Hand-over after the visit to the pool service company

They run the pools of hotels, clubs and schools, own their machines and pay for every repair. Their present cleaners stand idle while worn parts wait for the maker's workshop. They want a tracked robotic pool cleaner that scrubs floor, walls and waterline, with a caddy that carries robot, cable and supply. Volume is 5,000 sets a year.

What it must do:
- Work in chlorinated and salt pools down to 5 m, with its motors sealed to IP68.
- Travel at 15 m/min and draw 17 m³/h through its filters.
- Hold back dirt of 0.1 mm and keep 2 kg of wet debris. One person empties it from above, without tools.
- Keep a 12 mm test finger off moving pump parts, also with the filters open.

Handling:
- The robot weighs no more than 14 kg dry. It is lifted out while still full of water, which puts 220 N on its handle.
- The loaded caddy passes a door 700 mm clear and parks in 800 mm of depth. Its grip is between 1.0 and 1.2 m high, and tipping it back takes less than 80 N.

What it must fit:
- The poolside supply they already stock: 29 V DC, 180 W, IP54, 1.6 kg. Its body is 308 mm wide (292 in its lower half), 92 deep and about 250 high, and 336 wide over its cable glands.
- Their 24 m floating cable, 13 mm across, with two cores of 1.5 mm².

Repairs: their own staff must change tracks, brushes and filters with one screwdriver, without opening anything sealed.

Price: they compare us with machines at about €2,000. That leaves a works cost of €650 a set, without supply and cable. Tooling has to pay off at 5,000 a year.

## Design

**What holds it on a wall**

I start with the wall, because it decides weight and pump together. A heavy robot needs a strong jet to stay up, so I make it almost weightless under water. Closed-cell foam fills the handle pods and the skids inside the tracks, and the sealed motor box holds air. I estimate that about 2 N of weight remains.

The pump stands upright in the middle and blows out through the top. The grille leaves about 3,190 mm² open, so 17 m³/h (4.7 l/s) leaves at 1.5 m/s and presses the robot on with 4.7 × 1.5 = 7 N. Climbing then needs a grip of only 2/7, about 0.3. Separate side thrusters could also do this, but each would add a motor and two shaft seals.

At the waterline the robot has to creep sideways. The handle's two pivots slide 84 mm in slots and latch at either end. Latched at opposite ends, they set the floating handle 11.5° askew, and that steers the robot.

**One dry box**

Three motors must stay dry at 5 m, which is 0.05 MPa. Three separate pods would need three covers and wet wiring between them. One box needs one gasket and no wet joints except the cable socket. Two gear motors, each 100 mm long, lie end to end with the 63 mm pump motor upright between them. That makes 263 mm in the 268 mm between the drive faces. The box is 272 × 76 × 106 mm inside.

Its 3.5 mm walls are PBT-GF30. Taken as a strip fixed at roof and flange, the long wall sees 0.5 × 0.05 × (106/3.5)² = 23 MPa, before its ribs help. Each shaft passes two pressure seals with grease between them.

The price asks for brushed motors. They wear, but they need only simple bridges on the board. The cost is a poor heat path: the motors lose their heat through plastic. The controller reads the air in the box and pauses the cycle at 70 °C. How often that happens must be tested.

**Tracks that also turn the brushes**

A 25-tooth pulley with 10 mm pitch at 60 rpm gives 15 m/min. The track also wraps the 22-tooth end wheels of both rollers, so the rollers need no motors. They turn at 68 rpm, and their 54 mm blades move at about 1.5 times the travel, so they scrub. Each roller is split in the middle, because the two tracks run at different speeds in a curve. Gears on the right pulley turn a centre brush at 60 × 42/17 = 148 rpm.

The right motor works hardest. I allow 0.5 N m at the centre brush, which is 1.24 N m at the pulley. Two wet roller bushes take about 0.4 N m. Traction cannot exceed about 9 N, or 0.36 N m. The track also slides over its skids, pressed on them with about 37 N by its own pull and the robot, which takes some 0.4 N m more. Together that is 2.4 N m against 3 rated and 6 peak.

A sprung tensioner would add moving parts that sand can jam. I mould the track in TPU without cords and fit it 1.7 % stretched, which gives about 75 N in its 22 × 4 mm band. Nothing can be readjusted, so a track that has crept is replaced. The pulley therefore sees up to 150 N. It runs on a plastic 6004 ball bearing, on a hollow post of the chassis. Gussets and ribs spread the post's moment into the tub wall. A loose stainless hexagon pin passes through the post and carries only torque, so the motor shaft doesn't feel the track.

**Filters from above**

A bag under the belly would mean turning over a wet robot. Two cartridges lift out under hinged lids instead, and their floors unhook by thumb. Each holds 281 × 150 × 36 mm, or 1.5 litres. The 70 µm mesh lies on PP ribs 24 mm apart. At 0.05 bar a rib carries 0.12 N/mm over 139 mm, about 14 MPa.

Dirt could also pass the mesh through the drive posts, which leave up to 1.6 mm round their pins. A rubber collar on each drive seal's housing closes that way. It presses on the tub wall and stays 0.7 mm clear of the turning hexagon.

With a lid open a hand can reach toward the pump. The rings under the duct leave 9 mm at most, and the grille 11 mm.

**The supply's 180 W**

In easy running the pump takes 3.3 A and each track 0.6 A, so 4.5 A × 29 V = 131 W. At its full 2.4 N m the right motor adds some 0.4 A. The cable has 0.0175 × 48/1.5 = 0.56 Ω and drops 2.5 V, which leaves over 26 V for 24 V motors. With both tracks stalled the controller holds the total at 5.8 A, or 168 W. A toothed clamp takes the cable's pull, and a slack loop leads to the plug.

**Materials, tools and the €650**

At 5,000 sets a year I mould nearly everything. The body is the same after a half turn, so one tool each makes both side covers, track frames, end panels and lids, at 10,000 pieces a year. Machined housings would cost less in tools but far more in each piece. The yellow and dark covers are ASA for sunlight, the tub ABS, and the track's wheels and the roller hubs acetal, which runs wet. Metal in the water is stainless 316 or A4. Hexagon pins and hinge rods are sawn from bar, which needs no mould; the pins are then bored and broached for the motor shaft. Draft and slides shape the covers: each side cover has spigots that plug into the chassis posts, so only four screws hold it.

**The caddy**

The robot rests on its belly, with tracks and brushes at least 21 mm above the prongs, so they don't take a set. A welded stainless frame would be strong but dear. A one-piece moulding would need a tool over a metre long. I use PP mouldings joined by a 555 mm post, sawn from an extruded PVC profile.

Tipping must lift the robot's 118 N × 0.378 m, plus about 19 N m for caddy, coil and supply. Over the 0.99 m from axle to grip that is 65 N. The post then sees 50 N m at its upper cradle bolts, about 6 MPa. The floating cable weighs no more than the water it displaces, 3.2 kg, so its hanger carries about 30 N.

**Assembly and repair**

The motor unit is closed and leak-tested first. It then gets its two collars and is screwed into the tub. Rollers, tracks, pulleys and frames follow from the sides, then the covers, handle, bridge, trims, filters and lids. For a new track or brush, the lids, handle, trims, side cover and track frame come off with one screwdriver. The motor unit stays in and stays shut.

**Check against the brief**

- 5 m, IP68: walls hold by calculation, 23 MPa against the 80 or so that PBT-GF30 bears at 70 °C; seals and box to be tested.
- 15 m/min: met at the motors' rated 60 rpm.
- 17 m³/h: to be tested, with clean and loaded filters.
- Walls and waterline: to be tested; the 2 N depends on the real foam.
- 0.1 mm dirt: the mesh holds back 70 µm; leaks past the cartridges and the drive posts' collars are to be tested. Not met yet: the lids' seams are 0.4 mm wide, and 1 mm round the outlet's rim, so such dirt gets past the mesh. The suction wall also stays at least 0.2 mm below the bridge's ledge, where no lid seal reaches. Before release the lids need soft seals, and the suction wall a soft strip under the bridge, which the model doesn't have. Still to be worked out are the seal's path from the suction wall over the bridge's ledge and round the rim, the room for it under the lid, and whether one catch holds the lid down on it. The lids' closing force then has to be tested.
- 2 kg of debris: 3 litres in all; to be tested with leaves.
- Emptying from above without tools: met.
- 12 mm finger: met, 11 mm at the widest gap.
- Robot mass: met, 12 kg.
- 220 N lift: at mid-slot the 16.7 × 3 mm strip above a handle slot sees about 9 MPa from 110 N, and 19 MPa if one side takes all 220 N. ASA yields at about 45 MPa. A strip of 11.7 mm would see twice as much, as (16.7/11.7)² = 2, and 38 MPa is too close for a load that can fall on a foot. So the strip takes 5 mm of room from the bridge above it. Covers, legs and grip are to be load-tested.
- Supply and cable: met, 168 W with both tracks stalled; the supply's 292 mm lower half stands between posts 296 mm apart.
- Door and depth: met, about 570 mm over the hanging plug and 712 mm from the front brushes to the caddy's wheels.
- Grip height: met, about 1.1 m.
- Tipping: met by calculation once the robot has drained, 65 N empty and about 72 N with 2 kg of wet debris. Not met while it is still full of water: (220 × 0.378 + 19)/0.99 = 103 N. How fast it drains on the caddy, and whether the drain flaps must grow, has to be worked out before release.
- Chlorine and salt: materials chosen for it; long exposure to be tested.
- Repairs with one screwdriver: met, though a track takes 14 screws, because the handle has to come off too.
- €650: not costed. Shared tools, brushed motors, the track without a tensioner and the sawn post serve it. The many moulds work against it. Pieces and moulds must be priced before release, which also has to show whether the tooling pays off at 5,000 a year.

design.py (build123d, millimetres) builds the pieces and their assembly, and ends with product, the parts list, where each made piece names the folder of its shop programs. Part 1 of 4:

FILE: design.py
"""Tracked commercial pool cleaner, parked on its caddy.

The robot's pieces are drawn about the middle of its footprint: x across, y along (front is -y), z up.
Wheels, hubs and sleeves are drawn along z, which is their distance from the robot's middle plane.
"""
import functools
import math
from bisect import bisect
from itertools import accumulate

from build123d import *


# ---------------------------------------------------------------- general
WALL = 3
THIN = 2.5
SEAM = 0.4  # gap between covers
DRAFT = 1
PARK = 108  # height of the robot's footprint on the caddy
SCREW = 4.2  # stainless thread-forming screws
PILOT, CLEAR, BOSS = 3.3, 4.6, 8.6  # their core hole, clearance hole and boss

# ---------------------------------------------------------------- body shell
# Waterlines: height, half width, half length, fullness of the ends and of the sides.
SKIN = [(0, 219, 221, 14, 14), (40, 219, 221, 14, 14), (70, 219, 221, 14, 14), (90, 219, 218, 13, 12), (99, 218, 212, 12, 10),
        (107, 217, 201, 10.5, 8), (118, 215, 190, 8.5, 6), (132, 211, 181, 6.8, 4.4), (148, 205, 175, 5.7, 3.5), (164, 203, 173, 5.2, 3.1),
        (182, 202, 170, 4.7, 2.9), (200, 201, 162, 4.1, 2.8), (218, 199, 147, 3.6, 2.7), (234, 194, 128, 3.2, 2.6), (247, 183, 107, 2.9, 2.5),
        (257, 155, 85, 2.6, 2.4), (265, 112, 61, 2.3, 2.3), (270, 68, 37, 2.1, 2.1), (272, 36, 20, 2, 2)]
SIDE = 213  # the flat flank
HEM = 16  # lower edge of the side covers
HOOD, HOOD_CROWN = 98, 0.022  # lower edge of the hoods over the rollers, and their bow in plan
NOSE_X, NOSE_Y, NOSE_R = 204, 223, 50
ARCH = [(NOSE_X, -10), (NOSE_X, HOOD + 5, 27), (168, HOOD + 4, 20), (156, HOOD + 0.8, 20), (110, HOOD)]
PANEL_X = 114  # seam between end panel and side cover
BELT_Z, WAIST_Y, WAIST_Z = 158, 59, 193
BELT = [(NOSE_Y, BELT_Z), (152, BELT_Z, 90), (106, 175, 200), (WAIST_Y, WAIST_Z)]  # seam under the corner trims
BAND, BAND_DEEP = [(170, HEM - 6), (97, 50, 12)], 3.5  # sunk band along the hem
BROW_Y, BROW_Z, BROW_SLOPE = 167, 187, 21  # the plane in which the lids meet the trims
TAB_X, TAB_Z = 118, 156  # the lid's tab, which reaches down to its hinge
LID_EDGE = [(215, 84), (186, 37, 40), (125, 22, 200)]  # seam between lid and bridge, in plan
BRIDGE_EDGE = [(215, WAIST_Y), (160, WAIST_Y, 6), (146, 36, 6)]  # the ledge under the lids
LEDGE, BRIDGE_FOOT = WALL + SEAM, 207
TRIM_PROUD = 1.5
SHELF = [(TAB_X, 124), (150, 124, 8), (160, 110, 8), (160, WAIST_Y)]  # inner edge of a trim's shelf
TRIM_WELLS, BRIDGE_WELL, PANEL_SCREW = [(132, 139), (174, 86)], (173, 47), (80, 150)
WELL = 10  # bore of a screw well
ROD_D, ROD_Y, ROD_Z, ROD_L = 5, 167, 151, 235
EAR_X, EAR_R, ROD_SOCKET_X = (107.2, 110.4), 4.5, 111
CATCH_X, CATCH_Y, CATCH_Z, CATCH_T, CATCH_W = 100, 60, 245, 1.6, 20
CATCH_PEG, KEEPER_Y, KEEPER_Z = (-8, 4), 34.8, 236  # the peg that keeps a catch straight, and the edge under which it hooks
COVER_TAB, COVER_LUG = 2, (202.4, 138, 22)  # thickness of a side cover's tabs, and where a screw from below holds its hem
POCKET = (-116, -86, 6, 30, 253)  # finger pocket at a lid's edge: from x, to x, from y, to y, floor
OUTLET_R, RING_R, RING_Z = 40, 52, 275
GRILLE_Z, GRILLE_SPOKES = 266, 12
ENTRY_X, ENTRY_Z, ENTRY_D, ENTRY_LEAN = 63, 274, 19, 22  # where the cable enters the bridge
CABLE_D = 13

# ---------------------------------------------------------------- chassis
TUB_X, TUB_Y, FLOOR_Z, DECK_Z = 166, 117, 14, 138
FLOOR_TOP, DECK_TOP = FLOOR_Z + WALL, DECK_Z + WALL
DECK = [(201, 70, 150), (186, 134, 60), (140, 166, 90)]  # outline of the deck
SEAT_Z = DECK_TOP + 13  # top of the bosses that carry bridge and trims
TUNNEL_R = 31.5  # over the centre brush
FILTER_X, FILTER_Y, FILTER_DEEP, FILTER_Z, FILTER_H = 144, 81, 36, 25, 157
FIN = (12, 13, 3)  # the fins that guide a filter: reach, place, thickness
INTAKE = (-62, 126, -5.5, 12.5)  # from x, to x, from y, to y, about the middle of a cartridge
HATCH, HOOK_Z, HOOK_W = (134, 15.5), 19, 10  # the opening through which a cartridge is emptied, and the hooks of its floor
DRAIN_X, DRAIN_R = -96, 27
FLAP_T, FLAP_STUDS = 1.5, (-46, 6, 58, 110)
PANEL_T, PANEL_RIM, PANEL_RIBS, RIB_PITCH = 7.5, 9, 11, 24  # filter panels
GRIP_H = 63.5  # a cartridge's grip reaches up to the lid, which keeps it on its seat
SUCTION_X, SUCTION_Y = 160.3, 112  # foot of the wall round the filter bays
BAY, BAY_Z = [(146, SUCTION_Y - 4), (84, 138, 40)], 190  # each long side of that wall steps out below a shelf, which keeps it straight under suction
STOP_X, STOP_Y, STOP_Z, STOP_R = 154.5, 20, 245, 0.8  # a lug under each end of the bridge, on which that wall's short side leans
POST_RIBS, POST_RIB_X, GUSSETS, GUSSET_R = (11, 26), 154, 6, 31  # ribs in the tub and gussets in the pulley keep its post square under the track's pull
CLIP_SCREW, CLIP_T = (13, 106), 4  # middle clip of a roller

# ---------------------------------------------------------------- tracks and rollers
ROLLER_Y, ROLLER_Z = 177, 52
FIN_R, CLIMB_R, DISC_R = 54, 53, 50
SLEEVE_X, CLIMB_X, END_BRUSH_X = (6.5, 103), (103, 130), (130, 168)
BLADES, CENTRE_BLADES, TUFT_PITCH = 16, 8, 13.5
STRETCH, CLIMB_STRETCH = 0.021, 0.06  # of a sleeve and of a climbing ring on their tube
TUBE_D, TUBE_WALL, TUBE_X, TUBE_DRAFT, KEY = 68, 2.5, (5.5, 170), 0.55, (2.4, 2)
TRACK_X = (176, 198)
PITCH, BACK, TOOTH, LUG = 10, 4, 2.5, 5.5  # tooth pitch, band, inner tooth and outer lug
END_TEETH, PULLEY_TEETH = 22, 25
END_R, PULLEY_R = (n * PITCH / (2 * math.pi) for n in (END_TEETH, PULLEY_TEETH))
DRIVE_Z, GUIDE_Y, GUIDE_Z, GUIDE_R, GUIDE_FLANGE = 100, 71.4, 106, 24, 31  # the guides leave the track 0.5 on the pulley, so that no tooth rides out
RUN_Z, SKID_Y, SKID_R = 6, 112, 20  # pitch line of the lower run, on which the robot stands, and the skids that hold it down
TRACK_GRIP = 1.5  # the track is so much tight on each wheel: 1.7 % of stretch, about 75 N in TPU of 95 Shore A
MODULE, BACKLASH, GEAR_X = 2, 0.4, (168.5, 174.5)  # the gears from the right pulley to the centre brush
GEAR_TEETH, IDLER_TEETH, PINION_TEETH = 42, 22, 17  # the brush's tips run at 1.8 times the speed of travel
BRUSH_Z, BRUSH_R, BRUSH_TUBE_D, BRUSH_X, BRUSH_GRIP = 27, 29, 33, 164.5, 0.15  # centre brush
UPPER_MESH, LOWER_MESH = (MODULE * (IDLER_TEETH + n) / 2 for n in (GEAR_TEETH, PINION_TEETH))
IDLER_Z = (DRIVE_Z + BRUSH_Z - (UPPER_MESH ** 2 - LOWER_MESH ** 2) / (DRIVE_Z - BRUSH_Z)) / 2
IDLER = (math.sqrt(UPPER_MESH ** 2 - (DRIVE_Z - IDLER_Z) ** 2), IDLER_Z)
IDLER_SWELL = 0.02  # PA6 grows so much in the pool, and the idler's teeth are moulded that much small
IDLER_HUB, IDLER_PIN_X, IDLER_PIN_L = (13.5, 186), 164.5, 35  # diameter and outer end of the idler's hub, and its pin
RACE = (20, 42, 12)  # plastic ball bearing 6004: bore, outside, width
RACE_X, RACE_SHOULDER, POST_BORE = 179, 18.5, 16.2
POST_X = RACE_X + RACE[2]
COVER_SPIGOT = (POST_BORE - 0.6, 12)  # a side cover's round spigot, and the width of the oval one, which leaves their distance free by 0.6
FRAME_X, FRAME_FOOT = (201, 204), 182
FRAME_RIBS, FRAME_RIB_T, FRAME_RIB_H, FRAME_RIB_R = (56.5, 64.5), 2.2, 5, 0.75  # two ribs behind the side cover keep a frame's arms from buckling under the track's pull
SPINE = (61, 128, RUN_Z + BACK / 2 + TOOTH + 0.1, 64)
FLOAT_Y, FLOAT_W = 92, 56  # the foam in a skid
FRAME_SCREWS = [(FLOAT_Y, 48), (FLOAT_Y, 26)]
STUB_D, STUB_X, BUSH_D = 12, 206, 18
PIN_D, PIN_L, HEX = 8, 50, 13  # middle pin and drive pin

# ---------------------------------------------------------------- motor unit
BOX_X, BOX_Y, BOX_Z, ROOF_Z, BOX_WALL = 136, 38, 73, 179, 3.5  # inside of the sealed box
ROOF_TOP, LID_Z, FLANGE_TOP = ROOF_Z + BOX_WALL, BOX_Z - BOX_WALL, BOX_Z + 4
FLANGE = (BOX_X + 17, BOX_Y + 15.5)
BOX_SCREWS = [(x, s * (BOX_Y + 10)) for x in (-120, -72, -24, 24, 72, 120) for s in (1, -1)] + [(a * (BOX_X + 11.5), b * 31) for a in (1, -1) for b in (1, -1)]
BOX_FOOT = (BOX_X + 11, BOX_Y + 9.5)
CORD, GROOVE = 3, (3.8, 2.3)  # gasket and its groove
FACE_X, PAD_X, MOTOR_SQUARE = 134, 141, 34  # gear motor's seat and screws
GEAR_D, GEAR_L, GEAR_MOTOR_L, GEAR_SHAFT, GEAR_FLATS, GEAR_REACH = 52, 36, 100, 10, 7, 28
PUMP_D, PUMP_L, PUMP_SHAFT, PUMP_FLAT, PUMP_SQUARE, PUMP_REACH = 63, 100, 8, 7, 32, 42
SEAL_D, SEAL_W, SPIGOT_L = 22, 6, 5  # two seals on each shaft, with grease between them
SEALS_END = SPIGOT_L + 2 * SEAL_W + 0.5  # from a motor's face to the mouth of its seals' housing
SCREW_RING, SCREW_RECESS = (4, 1.5), (7.4, 1.2)  # O-ring under the flange of a motor screw, and its recess
DRIVE_PIN_X, PIN_LAND, PIN_BORE = (FACE_X + SEALS_END + 1.5, FRAME_X[0] + 0.5), FACE_X + GEAR_REACH + 1, 10.2
IMPELLER_R, IMPELLER_Z, IMPELLER_PITCH, IMPELLER_BLADES = 38, 203, 11, 3
BLADE_Z = IMPELLER_Z + 11
DUCT_Z, DUCT_FOOT, GUARD_RINGS = 199, (50, 22), (10, 21, 32)
BOARD, BOARD_X, BOARD_Z, BOARD_HOLE = (90, 62, 1.6), -84, 154, (40, 26)
PLUGS = {"supply": (-30, -21), "pump": (0, 21), "left": (26, 21), "right": (26, -21)}  # on the board
SOCKET_X, SOCKET_D, COUPLING_D = -100, 13, 14  # the plug and its nut pass through the hole in the bridge
CLAMP_X, CLAMP_Y, CLAMP_Z, SADDLE_R = 127, 13, 195, CABLE_D / 2 - 0.3
CLAMP_PITCH, CLAMP_BITE = 5, 1.6  # three ribs under the cable and two teeth between them bite its jacket

# ---------------------------------------------------------------- handle
PIVOT_Z, PIVOT_TRAVEL, PIVOT_D = 192, 42, 10
PIVOT_KEY, KEY_X, LEG_BOSS, LEG_BORE = 7.4, 213, (18.4, 224), 13  # square end of a pivot pin, and the leg's boss round it
SKEW = 11.5  # of the handle, with its legs at opposite ends of their slots
HANDLE_LEAN, HANDLE_SWING = 7, (-83.2, 125.6)  # it swings until it lies on the body
BEZEL, BEZEL_X = (58, PIVOT_Z - 16, PIVOT_Z + 22), 209  # its strip above the slot carries the robot when it is lifted
DISC_D, WASHER_T, WASHER_SQUEEZE = 21, 8, 0.9  # flange of a pivot pin, and its friction washer
DISC_X = BEZEL_X - WALL - WASHER_T + WASHER_SQUEEZE
LATCH_X, LATCH_SCREW, LEAF = (184, 192), (9, 166), 1.6
POD_X, POD_FLARE, LEG_X = 73, 24, 219
FOAM_Z = 214
# Side view of leg and pod, front view of the outside and of the window, each about the pivot.
HANDLE_SIDE = [(0, -13.5), (-9.5, -9.5), (-13.5, 3), (-17, 40), (-22, 100), (-22, 160), (-18, 200), (-14, 228), (-7, 251), (8, 267), (32, 276), (60, 280), (83, 280), (95, 274),
               (96, 261), (82, 242), (57, 229), (36, 223), (24, 211), (17, 186), (13, 140), (12, 90), (12.5, 40), (13.5, 3), (9.5, -9.5)]
HANDLE_FRONT = [(150, -90), (215, -60), (234, -20), (239, 5), (247, 60), (251, 130), (249, 195), (244, 240), (234, 266), (212, 284), (170, 296), (90, 302)]
HANDLE_PLAN = [(-34, 7), (-17, 1.6), (0, 0), (22, 1.6), (45, 7), (68, 20), (88, 42), (108, 80)]  # how far the outside draws in, along y
HANDLE_WINDOW = [(130, -80), (200, -56), (217, -22), (219, 10), (223, 60), (227, 120), (226, 160), (222, 182), (211, 196), (190, 203), (150, 210), (80, 216)]
GRIP_TOP, GRIP_BACK, GRIP_SCREW = 251, 12, (45, 234)
BACK_Y, BACK_Z, LEG_SCREW = 29, 266, (160, 225.5)
BACK_R = 16  # corner of a pod's opening, where the grip's load enters its underside

# ---------------------------------------------------------------- caddy
PRONG_X = (74, 220)
PRONG = [(-202, 0), (-168, 87, 42), (250, 76)]  # side view of a prong's top
SKIRT_Z, WEB_Y, WEB_Z = 38, -128, 64
PAD = (124, 162, 48, 110)  # the pads that the robot's belly rests on
TAIL_X, TAIL_Y, TAIL_Z = 192, (240, 446), 116
BEAM_X, BEAM_Y, BEAM_T = (94, 138, 172), (126, 256, 326), 3.6  # ribs that carry each prong into the tail, and their cross ribs
AXLE_D, AXLE_Y = 12, 378
WHEEL_R, WHEEL_X, CAP_R = 103, (198, 240), 76
TREAD_SEAM, SCALLOPS = 214, 5
CAP_LUGS, CAP_BEAD = 5, 0.8  # a hub cap's bead snaps under lugs of its wheel
POST_LEAN, POST_TOP, POST_L, POST_WALL = 9, (142, 783), 555, 3
POST = [(37, -20), (53, -5), (54, 10), (53, 14), (47, 20)]  # half of the post's section
POST_BOLTS, CRADLE_BOLTS = (26, -36), (-472, -535)
PLUG_L = 60  # how far the caddy handle reaches into the post
SPACER_D, SPACER_WALL, SPACER_L = 8, 1, POST[-1][1] - POST[0][1] - POST_WALL
CORD_CLIP_Z, CORD_CLIP_H, CLEAT_X, CLEAT_Y = -362, 48, 30, 46  # the clip over whose cleat the mains cord hangs
CRADLE_Y = 8
CHEEK = [(52, -380), (52, -485, 60), (104, -604, 40), (192, -668), (192, -800)]  # side view of the cradle's open rear
CRADLE = [(192, -760), (190, -560, 500), (174, -428, 70), (0, -394, 420)]
CRADLE_SCREWS = [(s * x, y) for s in (1, -1) for x, y in ((60, 266), (150, 266), (179, 410))]
STAY_X, STAY_Z, STAY_T = (12, 42, 72), (-444, -545, -616), 3  # upright and level ribs behind the cradle's front, which take the post's moment
CHEEK_T, CHEEK_RIB = 3.5, (170, 3.8)  # the lowest rib runs on along each cheek, whose free edge is pressed when the caddy is tipped back: inner edge and root
LOOP_LEAN, LOOP_Z, LOOP_DEEP = 29, 122, 28
LOOP = [(60, LOOP_Z - 4, 80), (228, 146, 58), (184, 307, 52), (0, 314, 900)]
LOOP_WINDOW = [(176, 186, 26), (152, 276, 22), (0, 282, 900)]
LOOP_SCREWS = [(s * x, z) for s in (1, -1) for x, z in ((150, 162), (150, 292))]
NECK_RIBS, LOOP_RIB_T = (13, 39), 2.8  # ribs from the plug up into the loop
LOOP_BRACES = [(52, 112), (52, 190), (90, 119), (126, 190), (146, 128), (180, 200), (222, 180)]  # a zigzag rib keeps the loop's lower bar from twisting
HANGER_X, HANGER_Y, HANGER_Z = 122, (-176, -6), 147
HANGER_SCREWS, HANGER_SEAT = [(s * 96, 169) for s in (1, -1)], 4
SUPPLY, SUPPLY_Y = (308, 92, 250), 272
FENCE, FENCE_H = (126, 148, 168, 335, SUPPLY_Y + SUPPLY[1] + 1, 392), 85  # x and y of the two posts round the supply's rear corners
# The outermost and the innermost turn of the coiled cable, clockwise from the top; five layers of three turns.
COIL_OUTER = [(0, 20, 1038), (127, 20, 1002), (208, 35, 908), (243, 70, 763), (186, 118, 582), (10, 126, 524), (-184, 118, 581), (-290, 60, 749), (-272, 35, 888), (-165, 20, 1004)]
COIL_INNER = [(5, 20, 1000), (110, 20, 975), (156, 35, 900), (166, 55, 805), (124, 80, 695), (5, 90, 655), (-118, 80, 703), (-185, 55, 790), (-175, 35, 890), (-110, 20, 976)]


# ================================================================ shapes that many pieces use
SPACE = {"x": lambda u, v, w: Vector(w, u, v), "y": lambda u, v, w: Vector(u, w, v), "z": lambda u, v, w: Vector(u, v, w)}
FOUR = [(1, 1), (-1, 1), (-1, -1), (1, -1)]


def tan(degrees):
    return math.tan(math.radians(degrees))


def polar(r, degrees):
    return r * math.cos(math.radians(degrees)), r * math.sin(math.radians(degrees))


def rect(u0, u1, v0, v1, r=0):
    return [(u0, v0, r), (u1, v0, r), (u1, v1, r), (u0, v1, r)]


def both(half):
    """The corners of a half outline, and their mirror images about u = 0."""
    return half + [(-p[0], *p[1:]) for p in half[::-1] if p[0]]


def quartered(quarter):
    upper = both(quarter)
    return upper + [(p[0], -p[1], *p[2:]) for p in upper[::-1]]


def outline(corners, axis, level, inset=0.0):
    """A closed wire through corners (u, v, radius) across an axis, drawn in by inset."""
    flat = [Vector(*c[:2]) for c in corners]
    hand = math.copysign(1, sum(a.cross(b).Z for a, b in zip(flat, flat[1:] + flat[:1])))
    turns = []
    for k, (corner, p) in enumerate(zip(corners, flat)):
        a, b = (p - flat[k - 1]).normalized(), (flat[(k + 1) % len(flat)] - p).normalized()
        p += Vector(-a.Y - b.Y, a.X + b.X) * (hand * inset / (1 + a.dot(b)))
        if len(corner) > 2 and corner[2]:
            r, half = max(corner[2] - inset * math.copysign(1, hand * a.cross(b).Z), 0.3), math.acos(a.dot(b)) / 2
            turns.append([p - a * r * math.tan(half), p + (b - a).normalized() * r * (1 / math.cos(half) - 1), p + b * r * math.tan(half)])
        else:
            turns.append([p])
    turns = [[SPACE[axis](p.X, p.Y, level) for p in turn] for turn in turns]
    edges = []
    for turn, after in zip(turns, turns[1:] + turns[:1]):
        edges += [Edge.make_three_point_arc(*turn)] if len(turn) > 1 else []
        edges += [Edge.make_line(turn[-1], after[0])] if (after[0] - turn[-1]).length > 1e-5 else []
    return Wire(edges)


def prism(corners, axis, a, b, draft=0.0, inset=0.0):
    """An outline extruded along an axis from a to b; it narrows toward b by the draft."""
    if not draft:
        return Solid.extrude(Face(outline(corners, axis, a, inset)), SPACE[axis](0, 0, b - a))
    return stack(corners, axis, [(a, inset), (b, inset + abs(b - a) * tan(draft))])


def stack(corners, axis, levels):
    """An outline carried through levels (place on the axis, inset)."""
    return Solid.make_loft([outline(corners, axis, *level) for level in levels], ruled=True)


def block(x0, x1, y0, y1, z0, z1):
    return prism(rect(x0, x1, y0, y1), "z", z0, z1)


def peg(axis, at, a, b, d, draft=0.0):
    """A round pin along an axis, d across at a; it narrows toward b by the draft."""
    foot = Plane(SPACE[axis](*at, a), z_dir=SPACE[axis](0, 0, b - a))
    return Solid.make_cone(d / 2, d / 2 - abs(b - a) * tan(draft), abs(b - a), foot) if draft else Solid.make_cylinder(d / 2, abs(b - a), foot)


def web(axis, p, q, a, b, thick):
    """A rib from p to q across an axis; it is so thick at a, and thins toward b by the draft."""
    p, q = Vector(p), Vector(q)
    half = (q - p).normalized().cross(Vector(0, 0, thick / 2))
    return prism([(v.X, v.Y) for v in (p + half, q + half, q - half, p - half)], axis, a, b, 0.55)


def spun(corners):
    """A section (radius, z, corner radius) revolved about z."""
    return Solid.revolve(Face(outline(corners, "y", 0)), 360, Axis.Z)


def around(shape, count, start=0):
    return [shape.rotate(Axis.Z, start + 360 * k / count) for k in range(count)]


def lofted(net, depth, taper=0.0):
    """A smooth solid through closed rows of points, or what lies a depth under it. Two rows give a ruled one in strips, smaller by taper at the first."""
    middle, wires = net[len(net) // 2], []
    run = [0, *accumulate((b - a).length ** 0.5 for a, b in zip(middle, middle[1:] + middle[:1]))]
    for i, row in enumerate(net):
        below, above = net[max(i - 1, 0)], net[min(i + 1, len(net) - 1)]
        axis = sum((a.cross(b) for a, b in zip(row, row[1:] + row[:1])), Vector()).normalized()
        ways = [(row[(j + 1) % len(row)] - row[j - 1]).cross(above[j] - below[j]).normalized() for j in range(len(row))]
        if row is below or row is above:  # the end rows stay flat
            ways = [(axis * v.dot(axis) if abs(ways[0].dot(axis)) > 0.95 else v - axis * v.dot(axis)).normalized() for v in ways]
        inward = -math.copysign(1, axis.dot(above[0] - below[0])) * (depth + taper * (i == 0))
        points = [p + v * inward for p, v in zip(row, ways)]
        curve = Edge.make_spline(points, periodic=True, parameters=run)
        stops = [0.0, *points[3:-1:4], 1.0]
        wires.append(Wire([curve] if len(net) > 2 else [curve.trim(a, b) for a, b in zip(stops, stops[1:])]))
    if len(net) > 2:
        return Solid.make_loft(wires)
    return Solid(Shell([*map(Face.make_surface_from_curves, *(w.edges() for w in wires)), *map(Face, wires)]))


def evened(rows, count):
    """Rows at even steps on a curve through the given ones."""
    steps = [math.dist(a[:3], b[:3]) for a, b in zip(rows, rows[1:])]
    rates = [[(v - u) / h for u, v in zip(a, b)] for a, b, h in zip(rows, rows[1:], steps)]
    slopes = [rates[0], *([2 * p * q / (p + q) if p * q > 0 else 0 for p, q in zip(a, b)] for a, b in zip(rates, rates[1:])), rates[-1]]
    run, out = [0, *accumulate(steps)], []
    for i in range(count):
        s = run[-1] * i / (count - 1)
        k = min(bisect(run, s), len(steps)) - 1
        t, h = (s - run[k]) / steps[k], steps[k]
        out.append([(1 + 2 * t) * (1 - t) ** 2 * a + t * (1 - t) ** 2 * h * p + t * t * (3 - 2 * t) * b + t * t * (t - 1) * h * q
                    for a, b, p, q in zip(rows[k], rows[k + 1], slopes[k], slopes[k + 1])])
    return out


# ================================================================ body shell
def waterline(z, a, b, ends, sides, count=48):
    points, crown = [], HOOD_CROWN * min(max(ends - 6, 0) / 4, 1)
    for k in range(count):
        t = 2 * math.pi * k / count
        t += 0.11 * math.sin(4 * t)
        s, c, r = abs(math.sin(t)), abs(math.cos(t)), 1.0
        for _ in range(25):
            r /= ((r * s) ** ends + (r * c) ** sides) ** (1 / ends)
        points.append(Vector(a * r * math.sin(t), b * r * math.cos(t) * (1 + crown * (0.5 - (r * s) ** 2)), z))
    return points


@functools.cache
def skin(depth=0.0):
    """The body's outer surface as a solid, or what lies a depth under it."""
    return lofted([waterline(*row) for row in evened(SKIN, 30)], depth)


def flank(depth):
    return block(depth - SIDE, SIDE - depth, -300, 300, -50, 350)


def brow_z(y):
    return BROW_Z + (BROW_Y - abs(y)) * tan(BROW_SLOPE)


def over_brow(rise=0.0):
    """All that lies over the plane of the rear lid's rim."""
    return prism([(0, brow_z(0) + rise), (260, brow_z(260) + rise), (260, 320), (0, 320)], "x", -260, 260)


def lid_plan(inset):
    return prism(both([(215, 230), *LID_EDGE]), "z", 140, 320, -0.6, inset + 1.1)


def bezel(inset=0.0):
    return prism(rect(-BEZEL[0], BEZEL[0], *BEZEL[1:], 9), "x", 180, BEZEL_X - max(inset, 0), DRAFT, inset - 0.5)


def well(at, top, inside=False):
    """A sunk screw boss that stands on the deck."""
    if inside:
        return [peg("z", at, SEAT_Z + THIN, top, WELL, -0.6), peg("z", at, SEAT_Z - 1, SEAT_Z + THIN + 1, CLEAR)]
    return peg("z", at, SEAT_Z, top, WELL + 4, -0.6)


COVER_TABS = [(TRIM_WELLS[1][0], s * TRIM_WELLS[1][1]) for s in (1, -1)]
COVER_LUGS = [(COVER_LUG[0], s * COVER_LUG[1]) for s in (1, -1)]


def tube_x(at, a, b, bore, outside):
    """A tube along x from its free end at a; its wall thickens toward b by the draft."""
    return peg("x", at, a, b, outside, -0.6) - peg("x", at, a, b, bore, 0.6)


def tongue(at, top, reach, end):
    """A flat tongue of a side cover, round a screw."""
    return prism(rect(at[1] - 6, at[1] + 6, top - COVER_TAB, top), "x", at[0] - reach, end, -0.55, reach * tan(0.55))


def make_side_cover():
    """Two spigots in the chassis's posts carry it; two screws from below and two of the trims' screws keep it on."""
    side_view = both([(NOSE_Y, HEM, NOSE_R), *BELT])
    band, (high, wide) = both(BAND), (size / 2 for size in COVER_SPIGOT)
    oval = rect(-GUIDE_Y - wide, wide - GUIDE_Y, GUIDE_Z - high, GUIDE_Z + high, wide - 0.1)
    with BuildPart() as cover:
        add(skin())
        add(prism(side_view, "x", SIDE, PANEL_X + SEAM / 2, 0.7), mode=Mode.INTERSECT)
        add(bezel())
        add(skin(WALL) & flank(WALL) - prism(band, "x", SIDE, SIDE - BAND_DEEP - WALL, 30, -WALL - 2.5), mode=Mode.SUBTRACT)
        add([prism(band, "x", SIDE + 1, SIDE - BAND_DEEP, 30), bezel(WALL)], mode=Mode.SUBTRACT)
        add(prism(both(ARCH), "y", -260, 260), mode=Mode.SUBTRACT)
        with BuildSketch(Plane.YZ.offset(BEZEL_X + 1)):
            with Locations((0, PIVOT_Z)):
                SlotCenterToCenter(2 * PIVOT_TRAVEL, PIVOT_D + 0.6)
        extrude(amount=-WALL - 2, mode=Mode.SUBTRACT)
        # The spigots, the rings that keep each guide wheel and its bearing on their post, the tabs, and the pad that traps the drive pin
        rings = [(POST_X + 0.2, SIDE - 1, RACE[0] + 2, RACE[0] + 5.4), (POST_X + THIN + 0.6, SIDE - 2, 2 * RACE_SHOULDER, 2 * RACE_SHOULDER + 3.4)]
        inside = [tube_x((s * GUIDE_Y, GUIDE_Z), *sizes) for s in (1, -1) for sizes in rings] + [tube_x((GUIDE_Y, GUIDE_Z), TUB_X + 7, SIDE - 1, COVER_SPIGOT[0] - 3.6, COVER_SPIGOT[0])]
        inside += [prism(oval, "x", TUB_X + 7, SIDE - 1, -0.6) - prism(oval, "x", TUB_X + 7, SIDE - 1, 0.6, 1.8)]
        inside += [skin(WALL / 2) & tongue(at, SEAT_Z, 6, SIDE) for at in COVER_TABS] + [tongue(at, COVER_LUG[2], 4.2, SIDE - BAND_DEEP - 1) for at in COVER_LUGS]
        inside += [peg("x", (0, DRIVE_Z), FRAME_X[0] + 1, SIDE - 1, HEX + 4, -0.6) - peg("x", (0, DRIVE_Z), FRAME_X[0], SIDE, HEX - 2.5, 0.6)]
        inside += [peg("x", (s * LATCH_SCREW[0], LATCH_SCREW[1]), LATCH_X[0] + LEAF, 201.5, BOSS, -0.6) for s in (1, -1)]
        add(inside)
        add([skin(0.5) & peg("x", (s * ROD_Y, ROD_Z), ROD_SOCKET_X, 160, ROD_D + 4, -0.6) for s in (1, -1)])
        holes = [peg("z", at, top - COVER_TAB - 1, top + 1, CLEAR) for seats, top in ((COVER_TABS, SEAT_Z), (COVER_LUGS, COVER_LUG[2])) for at in seats]
        holes += [peg("x", (s * LATCH_SCREW[0], LATCH_SCREW[1]), LATCH_X[0], 200, PILOT) for s in (1, -1)]
        for y in (ROD_Y, -ROD_Y):  # the hinge rods snap in from above
            throat = [(y + u, ROD_Z + v) for u, v in both([(ROD_D / 2 - 0.3, 0), (ROD_D / 2 - 0.3, 1.8), (ROD_D / 2 + 0.2, 4), (ROD_D / 2 + 0.2, 12)])]
            holes += [peg("x", (y, ROD_Z), ROD_SOCKET_X - 1, ROD_L / 2 + 0.3, ROD_D), prism(throat, "x", ROD_SOCKET_X - 1, ROD_L / 2 + 0.3)]
            holes += [skin(WALL) & peg("x", (y, ROD_Z), ROD_L / 2, 160, ROD_D - 0.8, 0.6)]
        add(holes, mode=Mode.SUBTRACT)
    return cover.part


def make_end_panel():
    top = DECK_TOP + THIN
    with BuildPart() as panel:
        add(skin())
        add(prism(rect(SEAM / 2 - PANEL_X, PANEL_X - SEAM / 2, PANEL_SCREW[1] - 9, 230), "z", HOOD, top, 0.6), mode=Mode.INTERSECT)
        add(skin(WALL) & block(-130, 130, 120, 240, HOOD - 5, DECK_TOP), mode=Mode.SUBTRACT)
        add(prism(rect(1 - EAR_X[0], EAR_X[0] - 1, ROD_Y - 9.5, ROD_Y - 7), "z", top, TAB_Z + 2, DRAFT))  # backs the hinge rod
        add([peg("z", (s * PANEL_SCREW[0], PANEL_SCREW[1]), DECK_TOP - 1, top + 1, CLEAR) for s in (1, -1)], mode=Mode.SUBTRACT)
    return panel.part


def make_lid():
    tab = prism(both([(ROD_SOCKET_X - SEAM, TAB_Z), (ROD_SOCKET_X, BELT_Z + 2 * SEAM), (TAB_X - 0.8, BELT_Z + 2 * SEAM), (TAB_X - SEAM, 180, 16), (TAB_X + 23, 206), (TAB_X + 24, 230)]), "y", 140, 200)
    ear = [(ROD_Y - EAR_R, ROD_Z - EAR_R, EAR_R - 0.3), (ROD_Y + EAR_R, ROD_Z - EAR_R, EAR_R - 0.3), (ROD_Y + EAR_R + 0.6, 200), (ROD_Y - EAR_R - 5, 200)]
    with BuildPart() as lid:
        add(skin())
        add(lid_plan(SEAM) & (over_brow() + tab), mode=Mode.INTERSECT)
        add([skin(WALL), peg("z", (0, 0), 200, 300, 2 * (RING_R + 1))], mode=Mode.SUBTRACT)
        for s in (1, -1):
            add(skin(0.3) & (prism(ear, "x", s * 100, s * 115) & prism(rect(s * EAR_X[0], s * EAR_X[1], 140, 190), "z", ROD_Z - EAR_R, 200, -0.6)))
        add(peg("x", (ROD_Y, ROD_Z), -130, 130, ROD_D + 0.4), mode=Mode.SUBTRACT)
        add(skin(WALL / 2) & peg("z", (CATCH_X, CATCH_Y), CATCH_Z, 270, BOSS, -0.6))  # boss for the catch
        add(skin(WALL / 2) & peg("z", (CATCH_X, CATCH_Y + CATCH_PEG[0]), CATCH_Z - CATCH_T, 270, CATCH_PEG[1] - 0.2, -0.6))
        add(peg("z", (CATCH_X, CATCH_Y), CATCH_Z - 1, CATCH_Z + 12.3, PILOT), mode=Mode.SUBTRACT)
    return lid.part


CATCH_UNDERSIDE = [(KEEPER_Y - CATCH_Y + y, z, r) for y, z, r in ((-2.7, KEEPER_Z - CATCH_Z - 2.75, 0), (3.7, KEEPER_Z - CATCH_Z - 0.3, 2), (4.45, -CATCH_T, 1))]


def make_lid_catch():
    """A springy hook. The keeper's face pushes its hanging arm back 1.6, and its barb snaps under the edge; a pull of 15 N at the lid frees it."""
    y, z = KEEPER_Y - CATCH_Y, KEEPER_Z - CATCH_Z
    side_view = [(6, 0), (y + 3, 0, CATCH_T + 1), (y + 2.2, z + 0.8, 0.5), (y - 2.6, z - 1.05, 0.3), *CATCH_UNDERSIDE, (6, -CATCH_T)]
    with BuildPart() as catch:
        add(prism(side_view, "x", -CATCH_W, CATCH_W))
        add(prism(rect(-CATCH_W / 2, CATCH_W / 2, -40, 10), "z", z - 3, 0, 0.6), mode=Mode.INTERSECT)
        add([peg("z", (0, 0), -3, 1, CLEAR), peg("z", (0, CATCH_PEG[0]), -3, 1, CATCH_PEG[1])], mode=Mode.SUBTRACT)
    return catch.part


def make_hinge_rod():
    with BuildPart() as rod:
        Cylinder(ROD_D / 2, ROD_L)
    return rod.part


@functools.cache
def make_corner_trim():
    side_view = [(y, z + SEAM, *r) for y, z, *r in BELT[:-1]] + [(WAIST_Y + SEAM, WAIST_Z + SEAM), (WAIST_Y + 1.2, brow_z(WAIST_Y + 1.2)), (NOSE_Y, brow_z(NOSE_Y) + 0.01)]
    front_view = [(TAB_X + 0.2, 150), (TAB_X + 0.9, 180, 16), (TAB_X + 24.5, 206), (TAB_X + 25.5, 240), (230, 240), (230, 150)]
    with BuildPart() as trim:
        add(skin(-TRIM_PROUD))
        add(prism(side_view, "x", 100, 230) & prism(front_view, "y", 40, 230), mode=Mode.INTERSECT)
        add(skin(WALL / 2) - over_brow(-THIN), mode=Mode.SUBTRACT)
        add(prism([*SHELF[:-1], (SHELF[-1][0], 40), (90, 40), (90, SHELF[0][1])], "z", 140, 260, -0.6), mode=Mode.SUBTRACT)
        add([well(at, 240) - over_brow(-1) for at in TRIM_WELLS])
        add([cut for at in TRIM_WELLS for cut in well(at, 240, inside=True)], mode=Mode.SUBTRACT)
    return trim.part


def make_corner_trim_mirrored():
    with BuildPart() as trim:
        add(make_corner_trim().mirror(Plane.YZ))
    return trim.part


BRIDGE_WELLS = [(a * BRIDGE_WELL[0], b * BRIDGE_WELL[1]) for a, b in FOUR]


def make_bridge():
    lid_room = lid_plan(0) & over_brow(-SEAM)
    rim = [(RING_R - 0.2, GRILLE_Z - 8), (RING_R, GRILLE_Z + 2), (RING_R - 0.7, RING_Z, 5), (OUTLET_R - 1, RING_Z, 1.5), (OUTLET_R - 1.2, RING_Z - WALL), (RING_R - 4.2, RING_Z - WALL, 2), (RING_R - 3.2, GRILLE_Z - 8)]
    pockets, cups = (around(prism(rect(*POCKET[:4], 6), "z", POCKET[4] - wall, 275, -2, -wall), 2) for wall in (0, THIN))
    with BuildPart() as bridge:
        add(skin())
        add(prism(quartered(BRIDGE_EDGE), "z", BRIDGE_FOOT, 290, 0.6, 0.1), mode=Mode.INTERSECT)
        add(around(lid_room - skin(LEDGE), 2), mode=Mode.SUBTRACT)
        add(block(-230, 230, -80, 80, 180, 300).cut(*around(lid_plan(-WALL), 2), *cups) & skin(LEDGE), mode=Mode.SUBTRACT)
        add([skin(2 * WALL).cut(*cups), *around(bezel(-SEAM), 2), *pockets], mode=Mode.SUBTRACT)
        add([skin(LEDGE + 1.3) & well(at, 270) for at in BRIDGE_WELLS])
        add([cut for at in BRIDGE_WELLS for cut in well(at, 270, inside=True)], mode=Mode.SUBTRACT)
        # Rim of the outlet, and the pad for the strain relief
        add(peg("z", (ENTRY_X, 0), ENTRY_Z, ENTRY_Z - 7, ENTRY_D + 12, -8))
        add(peg("z", (0, 0), 250, 290, 2 * RING_R - 4), mode=Mode.SUBTRACT)
        add(spun(rim))
        add([peg("z", (ENTRY_X, 0), ENTRY_Z - WALL, 250, ENTRY_D + 7, -DRAFT), peg("z", (ENTRY_X, 0), 250, 290, ENTRY_D)], mode=Mode.SUBTRACT)
        half = CATCH_W / 2 + 1  # keepers for the catches, each a channel
        keeper = [(CATCH_X + u, KEEPER_Y - v) for u, v in both([(half, 0), (half, 7), (half - 1.6, 7), (half - 1.6, 1.8)])]
        add(around(skin(LEDGE + 1.3) & prism(keeper, "z", KEEPER_Z, 270, -0.6), 2))
        add(around(skin(WALL / 2) & web("z", (STOP_X, -STOP_Y), (STOP_X, STOP_Y), 260, STOP_Z, THIN), 2))
        fillet(bridge.edges(Select.NEW), STOP_R)
    return bridge.part


def make_grille():
    top = RING_Z - WALL
    with BuildPart() as grille:
        for r0, r1 in ((OUTLET_R - 2, OUTLET_R + THIN), (25, 27), (13, 15)):
            add(peg("z", (0, 0), GRILLE_Z, top, 2 * r1, DRAFT) - peg("z", (0, 0), GRILLE_Z, top, 2 * r0, -DRAFT))
        add(around(prism(rect(1.5, OUTLET_R, -1.1, 1.1), "z", GRILLE_Z, top, DRAFT), GRILLE_SPOKES))
        add(peg("z", (0, 0), GRILLE_Z, top, 11, DRAFT))
        add(peg("z", (0, 0), GRILLE_Z, top - THIN, 6, DRAFT), mode=Mode.SUBTRACT)
        add(around(prism(rect(OUTLET_R + 0.3, OUTLET_R + THIN - 0.4, -3, 3), "z", GRILLE_Z, GRILLE_Z - 2.8), 4))  # keys
    return grille.part


def make_strain_relief():
    """Drawn along its bore; its groove sits in the bridge."""
    ribs = []
    for k in range(5):
        z, r = 15 + 9 * k, 12.8 - 0.45 * k
        ribs += [(r, z, 1), (8, z), (8, z + 3), (r - 0.3, z + 3, 1)]
    foot = spun([(0, -6), (ENTRY_D / 2 + 0.6, -6), (ENTRY_D / 2 + 2, -WALL), (ENTRY_D / 2, -WALL), (ENTRY_D / 2, 0), (14, 0), (13.5, 3, 1), (0, 3)])
    with BuildPart() as relief:
        add(spun([(0, -9), (12.4, -9), *ribs, (10.4, 61, 1), (0, 61)]) - block(-30, 30, -30, 30, -30, 1).rotate(Axis.Y, ENTRY_LEAN))
        add(foot.rotate(Axis.Y, ENTRY_LEAN))
        add(peg("z", (0, 0), -20, 70, CABLE_D), mode=Mode.SUBTRACT)
    return relief.part


# ================================================================ handle, drawn about its pivot
@functools.cache
def handle_side(depth, draft=0.6):
    """Leg and pod in side view; they widen outward by the draft."""
    return lofted([[Vector(x, y, z) for y, z in HANDLE_SIDE] for x in (-8, 268)], depth, 276 * tan(draft))


@functools.cache
def handle_outside(depth):
    return lofted([[Vector(x - drawn * x / 245, y, z) for x, z in both(HANDLE_FRONT)] for y, drawn in HANDLE_PLAN], depth)


@functools.cache
def handle_window(depth):
    def row(y):
        grown = y * y / 150
        return [Vector(x * (1 + grown / 225), y, z + grown * (z - 70) / 145) for x, z in both(HANDLE_WINDOW)]
    return lofted([row(y) for y in (-36, -18, 0, 18, 36)], -depth)


def back_zone(inset=0.0):
    """Where the dark back takes the place of the pod's underside."""
    side_view = [(BACK_Y + inset, 205), (130, 205), (130, BACK_Z + 1.2 - inset), (BACK_Y + inset, BACK_Z - inset)]
    zone = (prism(side_view, "x", 275, POD_X, 0.8) & pod_end(THIN + inset)).solid()
    return zone.fillet(BACK_R - inset, [zone.edges().sort_by(Axis.X)[0]])


def pod_end(depth):
    """All that lies outside a pod's inner end, which flares toward the rear."""
    return prism([(POD_X + depth + 1, -50), (POD_X + depth, GRIP_BACK), (POD_X + depth + POD_FLARE, 130), (280, 130), (280, -50)], "z", -40, 320)


def make_handle():
    square = rect(-PIVOT_KEY / 2 - 0.05, PIVOT_KEY / 2 + 0.05, -PIVOT_KEY / 2 - 0.05, PIVOT_KEY / 2 + 0.05, 1)
    crown = BEZEL_X + (LEG_BOSS[0] - PIVOT_D - 1) / 2 * tan(SKEW)  # the boss rocks on the cover when the handle is set askew
    notch = prism([(-30, GRIP_TOP - 14), (-3, GRIP_TOP - 0.4, 9), (GRIP_BACK, GRIP_TOP), (GRIP_BACK, 200), (130, 200), (130, 300), (-30, 300)], "x", -20, POD_X + POD_FLARE + 5) - pod_end(0)
    grip_room = prism(rect(-20, POD_X - 0.5, 221, GRIP_TOP - THIN, 3), "y", GRIP_BACK + 1, -20, DRAFT)
    with BuildPart() as half:
        add(handle_side(0))
        add([notch, block(-20, 0, -50, 130, -30, 300), handle_window(0)], mode=Mode.SUBTRACT)
        add(handle_outside(4.6), mode=Mode.INTERSECT)
        add(handle_side(THIN) & (pod_end(THIN - 0.05) - handle_window(THIN)), mode=Mode.SUBTRACT)
        add([back_zone(), handle_side(THIN) & grip_room], mode=Mode.SUBTRACT)
        add(peg("y", GRIP_SCREW, GRIP_BACK + 4, -20, BOSS, -0.6) & handle_side(THIN / 2))
        add([peg("x", (0, 0), crown, BEZEL_X, LEG_BOSS[0], 90 - SKEW), peg("x", (0, 0), crown, LEG_X + 1, LEG_BOSS[0]), peg("x", (0, 0), LEG_X - 2, LEG_BOSS[1], LEG_BOSS[0], 0.6)])
        add([peg("x", (0, LEG_SCREW[0]), LEG_SCREW[1], LEG_SCREW[1] + 4, 10, 0.6)])
        add([peg("x", (0, 0), KEY_X, LEG_BOSS[1] + 1, LEG_BORE)], mode=Mode.SUBTRACT)
        add([peg("y", GRIP_SCREW, GRIP_BACK + 5, GRIP_BACK - 19, PILOT + 0.2, 0.55), prism(square, "x", 205, KEY_X + 1), peg("x", (0, LEG_SCREW[0]), 220, 235, CLEAR)], mode=Mode.SUBTRACT)
    with BuildPart() as handle:
        add([half.part, half.part.mirror(Plane.YZ)])
    return handle.part


@functools.cache
def make_handle_back():
    """Its spigot is pressed into the leg's boss over the pivot screw, and the leg screw keeps it on."""
    with BuildPart() as back:
        add(handle_side(0) & handle_outside(0))
        add(handle_outside(4.3) - back_zone(SEAM), mode=Mode.SUBTRACT)
        add(handle_side(5.2, -0.55) & handle_outside(THIN), mode=Mode.SUBTRACT)
        add([peg("x", (0, 0), LEG_BOSS[1], 237, LEG_BORE + 0.8, -0.6), peg("x", (0, LEG_SCREW[0]), LEG_SCREW[1] + 4, 249.3, BOSS, -0.6)])
        add([peg("x", (0, 0), LEG_BOSS[1], LEG_X, LEG_BORE + 0.08), peg("x", (0, 0), LEG_X, LEG_X - 0.6, LEG_BORE + 0.08, 30)])
        add([peg("x", (0, 0), LEG_X - 1, 235, LEG_BORE - 3.4, 0.6), peg("x", (0, LEG_SCREW[0]), 225, 247, PILOT)], mode=Mode.SUBTRACT)
    return back.part


def make_handle_back_mirrored():
    with BuildPart() as back:
        add(make_handle_back().mirror(Plane.YZ))
    return back.part


def make_grip_back():
    """Closes the rear of the grip."""
    reach, rear = POD_X - 0.3, GRIP_BACK + 11
    with BuildPart() as back:
        add(stack(rect(-reach, reach, 219, GRIP_TOP, 3), "y", [(GRIP_BACK, 0), (rear - 7, 0.4), (rear - 3.8, 1.7), (rear - 1.3, 4), (rear, 7.5)]))
        add(stack(rect(-reach, reach, 219, GRIP_TOP, 3), "y", [(GRIP_BACK - 1, THIN), (rear - 7.5, 2.9), (rear - 5, 3.9), (rear - 3.4, 5.5), (rear - THIN, 8)]), mode=Mode.SUBTRACT)
        for s in (1, -1):
            at = (s * GRIP_SCREW[0], GRIP_SCREW[1])
            add(peg("y", at, GRIP_BACK + 4, rear - 1, WELL + 3, -DRAFT))
            add([peg("y", at, GRIP_BACK + 4 + THIN, rear + 1, WELL - 1, -DRAFT), peg("y", at, GRIP_BACK, rear, CLEAR)], mode=Mode.SUBTRACT)
    return back.part


@functools.cache
def make_handle_float():
    """Closed-cell foam that fills a pod."""
    with BuildPart() as foam:
        add(handle_side(THIN + 0.2) & handle_outside(4.6))
        add(pod_end(THIN + 0.2) & block(0, 280, -50, 130, FOAM_Z, 300), mode=Mode.INTERSECT)
        add([block(0, 280, BACK_Y - 1, 130, 200, BACK_Z + 1) - handle_side(4.8), handle_window(THIN + 0.2)], mode=Mode.SUBTRACT)
    return foam.part


def make_handle_float_mirrored():
    with BuildPart() as foam:
        add(make_handle_float().mirror(Plane.YZ))
    return foam.part


def make_pivot_pin():
    """Keyed in a leg; it turns, slides and tilts in the slot of a side cover, where the latch keeps it captive."""
    half = PIVOT_KEY / 2
    with BuildPart() as pin:
        add(peg("x", (0, 0), DISC_X - WALL, DISC_X, DISC_D))
        add([peg("x", (0, 0), DISC_X - 1, end, PIVOT_D, 0.55) for end in (LATCH_X[0], BEZEL_X)])
        add(stack(rect(-half, half, -half, half, 1.4), "x", [(BEZEL_X - 0.5, 0), (KEY_X - 0.6, 0.04), (KEY_X, 0.5)]))
        add([peg("x", (0, 0), LATCH_X[0] - 1, DISC_X - WALL, 5.6, 0.6), peg("x", (0, 0), KEY_X, DISC_X - WALL, PILOT + 0.15, 0.55)], mode=Mode.SUBTRACT)
    return pin.part


def make_friction_washer():
    """Squeezed between pivot pin and side cover, it keeps the handle up on land, lets the floats swing it in water, and is thick enough to give when it is set askew."""
    return ring(PIVOT_D + 0.2, DISC_D, 0, WASHER_T)

def make_handle_latch():
    """Two springy arms; each tooth keeps a pivot pin at one end of the slot until the leg is pushed over it."""
    low, tooth = PIVOT_Z - PIVOT_D / 2 - 0.4, PIVOT_TRAVEL - PIVOT_D / 2 - (BEZEL_X - sum(LATCH_X) / 2) * tan(SKEW)
    arm = [(14, LATCH_SCREW[1] - 6, 2), (14, low - 5), (5, low - 5, 1.5), (5, low - LEAF, 1.5), (PIVOT_TRAVEL + 5, low - LEAF), (PIVOT_TRAVEL + 5, low),
           (tooth + 2.2, low), (tooth, low + 2.8), (tooth - 1, low + 2.8), (tooth - 6, low)]
    with BuildPart() as latch:
        add(prism(both(arm), "x", *LATCH_X, 0.55))
        add(block(LATCH_X[0] + LEAF, LATCH_X[1] + 1, -20, 20, 150, low - 3.3), mode=Mode.SUBTRACT)
        add([peg("x", (s * LATCH_SCREW[0], LATCH_SCREW[1]), 180, 200, CLEAR) for s in (1, -1)], mode=Mode.SUBTRACT)
    return latch.part


# ================================================================ chassis and filters
BOX_FEET = [(a * BOX_FOOT[0], b * BOX_FOOT[1]) for a, b in FOUR]
TRIM_SEATS = [(a * x, b * y) for a, b in FOUR for x, y in TRIM_WELLS]
FRAME_SEATS = [(s * y, z) for s in (1, -1) for y, z in FRAME_SCREWS]
PANEL_SEATS = [(a * PANEL_SCREW[0], b * PANEL_SCREW[1]) for a, b in FOUR]
CLIP_SEATS = [(a * CLIP_SCREW[0], b * CLIP_SCREW[1]) for a, b in FOUR]
TUB = rect(-TUB_X, TUB_X, -TUB_Y, TUB_Y, 8)
TUB_FLARE = 0.6


def tub_inside(z):
    """x of the inner face of the tub's side wall at a height."""
    return TUB_X - WALL + (z - FLOOR_Z) * tan(TUB_FLARE)


def tunnel(grown):
    r = TUNNEL_R + grown
    return prism(both([(r + 1, FLOOR_Z - 2), (r, BRUSH_Z + r, r - 1.5)]), "x", -175, 175)


def intake(inset=0.0):
    return rect(INTAKE[0] + inset, INTAKE[1] - inset, FILTER_Y + INTAKE[2] + inset, FILTER_Y + INTAKE[3] - inset, 4 - inset)


def deck_notch(a, b):
    """Room for a drive pulley and its track."""
    return prism([(TUB_X + 1.4, -32), (230, -34), (230, 34), (TUB_X + 1.4, 32)], "z", a, b)


def make_chassis():
    """The tub that carries motor unit, filters and tracks."""
    posts, bores = [], []
    for y, z in ((0, DRIVE_Z), (GUIDE_Y, GUIDE_Z), (-GUIDE_Y, GUIDE_Z)):
        posts += [peg("x", (y, z), TUB_X, RACE_X, RACE[0] + 3.4, 0.6), peg("x", (y, z), RACE_X, POST_X - 0.5, RACE[0] - 0.05), peg("x", (y, z), POST_X - 0.5, POST_X, RACE[0] - 0.05, 45)]
        bores += [peg("x", (y, z), POST_X + 1, TUB_X + 1.2, POST_BORE, 0.6) if y else peg("x", (y, z), POST_X + 1, TUB_X - 6, POST_BORE + 0.1, 0.5)]
    tubes = [peg("x", at, TUB_X - 1, FRAME_FOOT, BOSS, 0.6) for at in FRAME_SEATS]
    holes = [peg("x", at, TUB_X + 0.5, POST_X, PILOT) for at in FRAME_SEATS] + [deck_notch(DECK_Z - 1, DECK_TOP + 1)]
    guides = [prism(rect(FILTER_X + 0.3, TUB_X - 1, FILTER_Y + FIN[1] + s * (FIN[2] / 2 + 0.1), FILTER_Y + FIN[1] + s * (FIN[2] / 2 + 3.4)), "z", FLOOR_TOP, 110, 0.55) for s in (1, -1)]
    ribs = [web("z", (POST_RIB_X, s * y), (TUB_X + 2, s * y), BRUSH_Z + 20, DECK_Z - 1, 3.2) & prism(TUB, "z", FLOOR_Z, DECK_TOP, -TUB_FLARE, 1) - tunnel(1) for y in POST_RIBS for s in (1, -1)]
    cone = peg("x", (0, DRIVE_Z), TUB_X, RACE_X - 2, 2 * GUSSET_R, 35)
    gussets = [web("x", *((u, DRIVE_Z + v) for u, v in (polar(r, 90 + 360 * k / GUSSETS) for r in (RACE[0] / 2, GUSSET_R + 1))), TUB_X, RACE_X, 2.4) & cone for k in range(GUSSETS)]
    with BuildPart() as chassis:
        add(prism(TUB, "z", FLOOR_Z, DECK_TOP, -TUB_FLARE))
        add(prism(quartered(DECK), "z", DECK_TOP, DECK_Z, DRAFT) & prism(both([(TUB_X, DECK_Z), (210, DECK_Z + 0.5), (210, 150)]), "y", -200, 200))
        add(prism(TUB, "z", FLOOR_TOP, DECK_TOP + 1, -TUB_FLARE, WALL) - tunnel(WALL), mode=Mode.SUBTRACT)
        add(tunnel(0), mode=Mode.SUBTRACT)
        side = Part() + posts - bores + tubes + ribs + gussets
        add(around(side, 2))
        add(peg("x", IDLER, TUB_X - 1, GEAR_X[0] - 0.5, IDLER_HUB[0], 0.6))
        add([peg("x", IDLER, TUB_X - 6, GEAR_X[0], PIN_D + 0.1), peg("x", IDLER, GEAR_X[0] - 0.5, GEAR_X[0] - 1.1, PIN_D + 1.3, 45)], mode=Mode.SUBTRACT)
        add([peg("z", (x, y), DECK_TOP, SEAT_Z - COVER_TAB * ((abs(x), y) in COVER_TABS), BOSS + 0.4, 0.6) for x, y in TRIM_SEATS + BRIDGE_WELLS])
        add([peg("z", at, DECK_Z, DECK_Z - 13, BOSS, 0.6) for at in PANEL_SEATS])
        add([peg("z", at, FLOOR_TOP, LID_Z, BOSS + 1.6, 0.6) for at in BOX_FEET])
        add([peg("z", at, FLOOR_TOP, FILTER_Z - 0.5, BOSS, 0.6) for at in CLIP_SEATS])
        add(around(prism(intake(-THIN), "z", FLOOR_TOP, FILTER_Z, DRAFT), 2))
        add(around(prism(rect(-FILTER_X + 10, -FILTER_X + 12, FILTER_Y - 14, FILTER_Y + 14), "z", FLOOR_TOP, FILTER_Z, DRAFT), 2))
        add([copy for rib in guides for one in around(rib, 2) for copy in (one, one.mirror(Plane.YZ))])
        add([cut for hole in holes + bores[:1] for cut in around(hole, 2)], mode=Mode.SUBTRACT)
        vertical = [peg("z", at, DECK_Z + 1.5, SEAT_Z + 1, PILOT) for at in TRIM_SEATS + BRIDGE_WELLS]
        vertical += [peg("z", at, DECK_Z - 14, DECK_TOP + 1, PILOT) for at in PANEL_SEATS] + [peg("z", at, FLOOR_Z - 1, FILTER_Z, PILOT) for at in CLIP_SEATS]
        vertical += [peg("z", at, LID_Z - 19, LID_Z + 1, PILOT) for at in BOX_FEET] + [peg("z", at, FLOOR_Z - 1, LID_Z - 21.5, 5.6, 0.6) for at in BOX_FEET]
        vertical += around(prism(intake(), "z", FLOOR_Z - 1, FILTER_Z + 1, DRAFT), 2)
        for u, v, d in [(0, 0, 5)] + [(*polar(15, 60 * k), 11) for k in range(6)]:
            vertical += around(peg("z", (DRAIN_X + u, FILTER_Y + v), FLOOR_Z - 1, FLOOR_TOP + 1, d), 2)
        add(vertical, mode=Mode.SUBTRACT)
    return chassis.part


def make_suction_wall():
    """Stands in the tub's mouth and reaches up to lids and bridge, so that the pump draws its water through the filters."""
    plan, mouth = rect(-SUCTION_X, SUCTION_X, -SUCTION_Y, SUCTION_Y, 10), WALL - (DECK_TOP - FLOOR_TOP) * tan(TUB_FLARE) + 0.25
    ledges = [block(-170, 170, s * 25, s * WAIST_Y, 200, 290) for s in (1, -1)]
    bay = quartered(BAY)

    def under_shelf(depth):
        """The shelves rise toward the middle, so that no air stays under them."""
        return prism(both([(150, DECK_Z - 5), (150, BAY_Z - 4 - depth), (100, BAY_Z + 1 - depth)]), "x", -160, 160)
    with BuildPart() as wall:
        add([prism(plan, "z", DECK_TOP, 290, 0.55) & skin(LEDGE), prism(bay, "z", DECK_TOP, BAY_Z + 5, 0.55) & under_shelf(0)])
        add([ledge - skin(2 * WALL + 0.2) for ledge in ledges], mode=Mode.SUBTRACT)
        add([prism(TUB, "z", DECK_TOP + THIN, DECK_TOP, DRAFT, -1.5), prism(bay, "z", DECK_TOP + THIN, DECK_TOP, DRAFT, -2), prism(TUB, "z", DECK_TOP, DECK_TOP - 3, 3, mouth)])
        add(prism(bay, "z", DECK_TOP - 4, BAY_Z + 5, 0.55, THIN) & under_shelf(THIN), mode=Mode.SUBTRACT)
        add([prism(plan, "z", DECK_TOP, 290, 0.55, THIN), prism(TUB, "z", DECK_TOP, DECK_TOP - 4, -DRAFT, mouth + 2)], mode=Mode.SUBTRACT)
    return wall.part


def stud(at, foot, through, d=5):
    """A rubber stud that is pulled through a wall."""
    way = math.copysign(1, through)
    return spun([(0, foot), (d / 2, foot), (d / 2, foot + through), (d / 2 + 1, foot + through), (1.5, foot + through + 3 * way), (0, foot + through + 3 * way)]).translate((*at, 0))


def make_drain_flap():
    """Lets the water out when the robot is lifted."""
    with BuildPart() as flap:
        Cylinder(DRAIN_R, FLAP_T, align=(Align.CENTER, Align.CENTER, Align.MAX))
        add(stud((0, 0), 0, WALL))
    return flap.part


CLIP_Y = TUB_Y + 1.2
CLIP_UNDERSIDE = [(CLIP_Y + 14, FLOOR_Z - WALL), (ROLLER_Y - 11, ROLLER_Z - 10), (ROLLER_Y + 11, ROLLER_Z - 10)]


def clip_jaw(a, b):
    r = PIN_D / 2
    return peg("x", (ROLLER_Y, ROLLER_Z), a, b, PIN_D) + prism([(ROLLER_Y + u, ROLLER_Z + v) for u, v in both([(r + 1.3, -10), (r - 0.3, -1.6), (r - 0.3, 0)])], "x", a, b)


def make_roller_clip():
    """Holds the pin between the halves of a roller."""
    blade = [(CLIP_Y, FLOOR_Z - WALL), *CLIP_UNDERSIDE, (ROLLER_Y + 10.5, ROLLER_Z + 11, 9), (CLIP_Y + 0.7, ROLLER_Z + 16)]
    with BuildPart() as clip:
        add(prism(blade, "x", -5, 5) & prism(rect(-CLIP_T / 2, CLIP_T / 2, 100, 200), "z", FLOOR_Z - WALL, 80, 0.6))
        add(prism(rect(-CLIP_SCREW[0] - 7, CLIP_SCREW[0] + 7, CLIP_SCREW[1] - 7, CLIP_UNDERSIDE[0][0], 4), "z", FLOOR_Z - WALL, FLOOR_Z, DRAFT))
        add(clip_jaw(-5, 5), mode=Mode.SUBTRACT)
        add([peg("z", (s * CLIP_SCREW[0], CLIP_SCREW[1]), 0, 20, CLEAR) for s in (1, -1)], mode=Mode.SUBTRACT)
    return clip.part


FILTER_WINDOW = rect(-FILTER_X, FILTER_X, 0, FILTER_H, 8)
FLAP_Y = INTAKE[2] - 6  # line of the intake flap's studs
PANEL_Y = FILTER_DEEP / 2  # the faces to which the panels are welded
HOOK_X = FILTER_X + 0.4  # inner face of a hook's arm, at its root


def filter_room():
    return stack(FILTER_WINDOW, "y", [(-PANEL_Y, 3.5), (FIN[1], 3.8), (PANEL_Y, 3.5)])


def hatch(inset=0.0):
    return rect(inset - HATCH[0], HATCH[0] - inset, inset - HATCH[1], HATCH[1] - inset, 2)
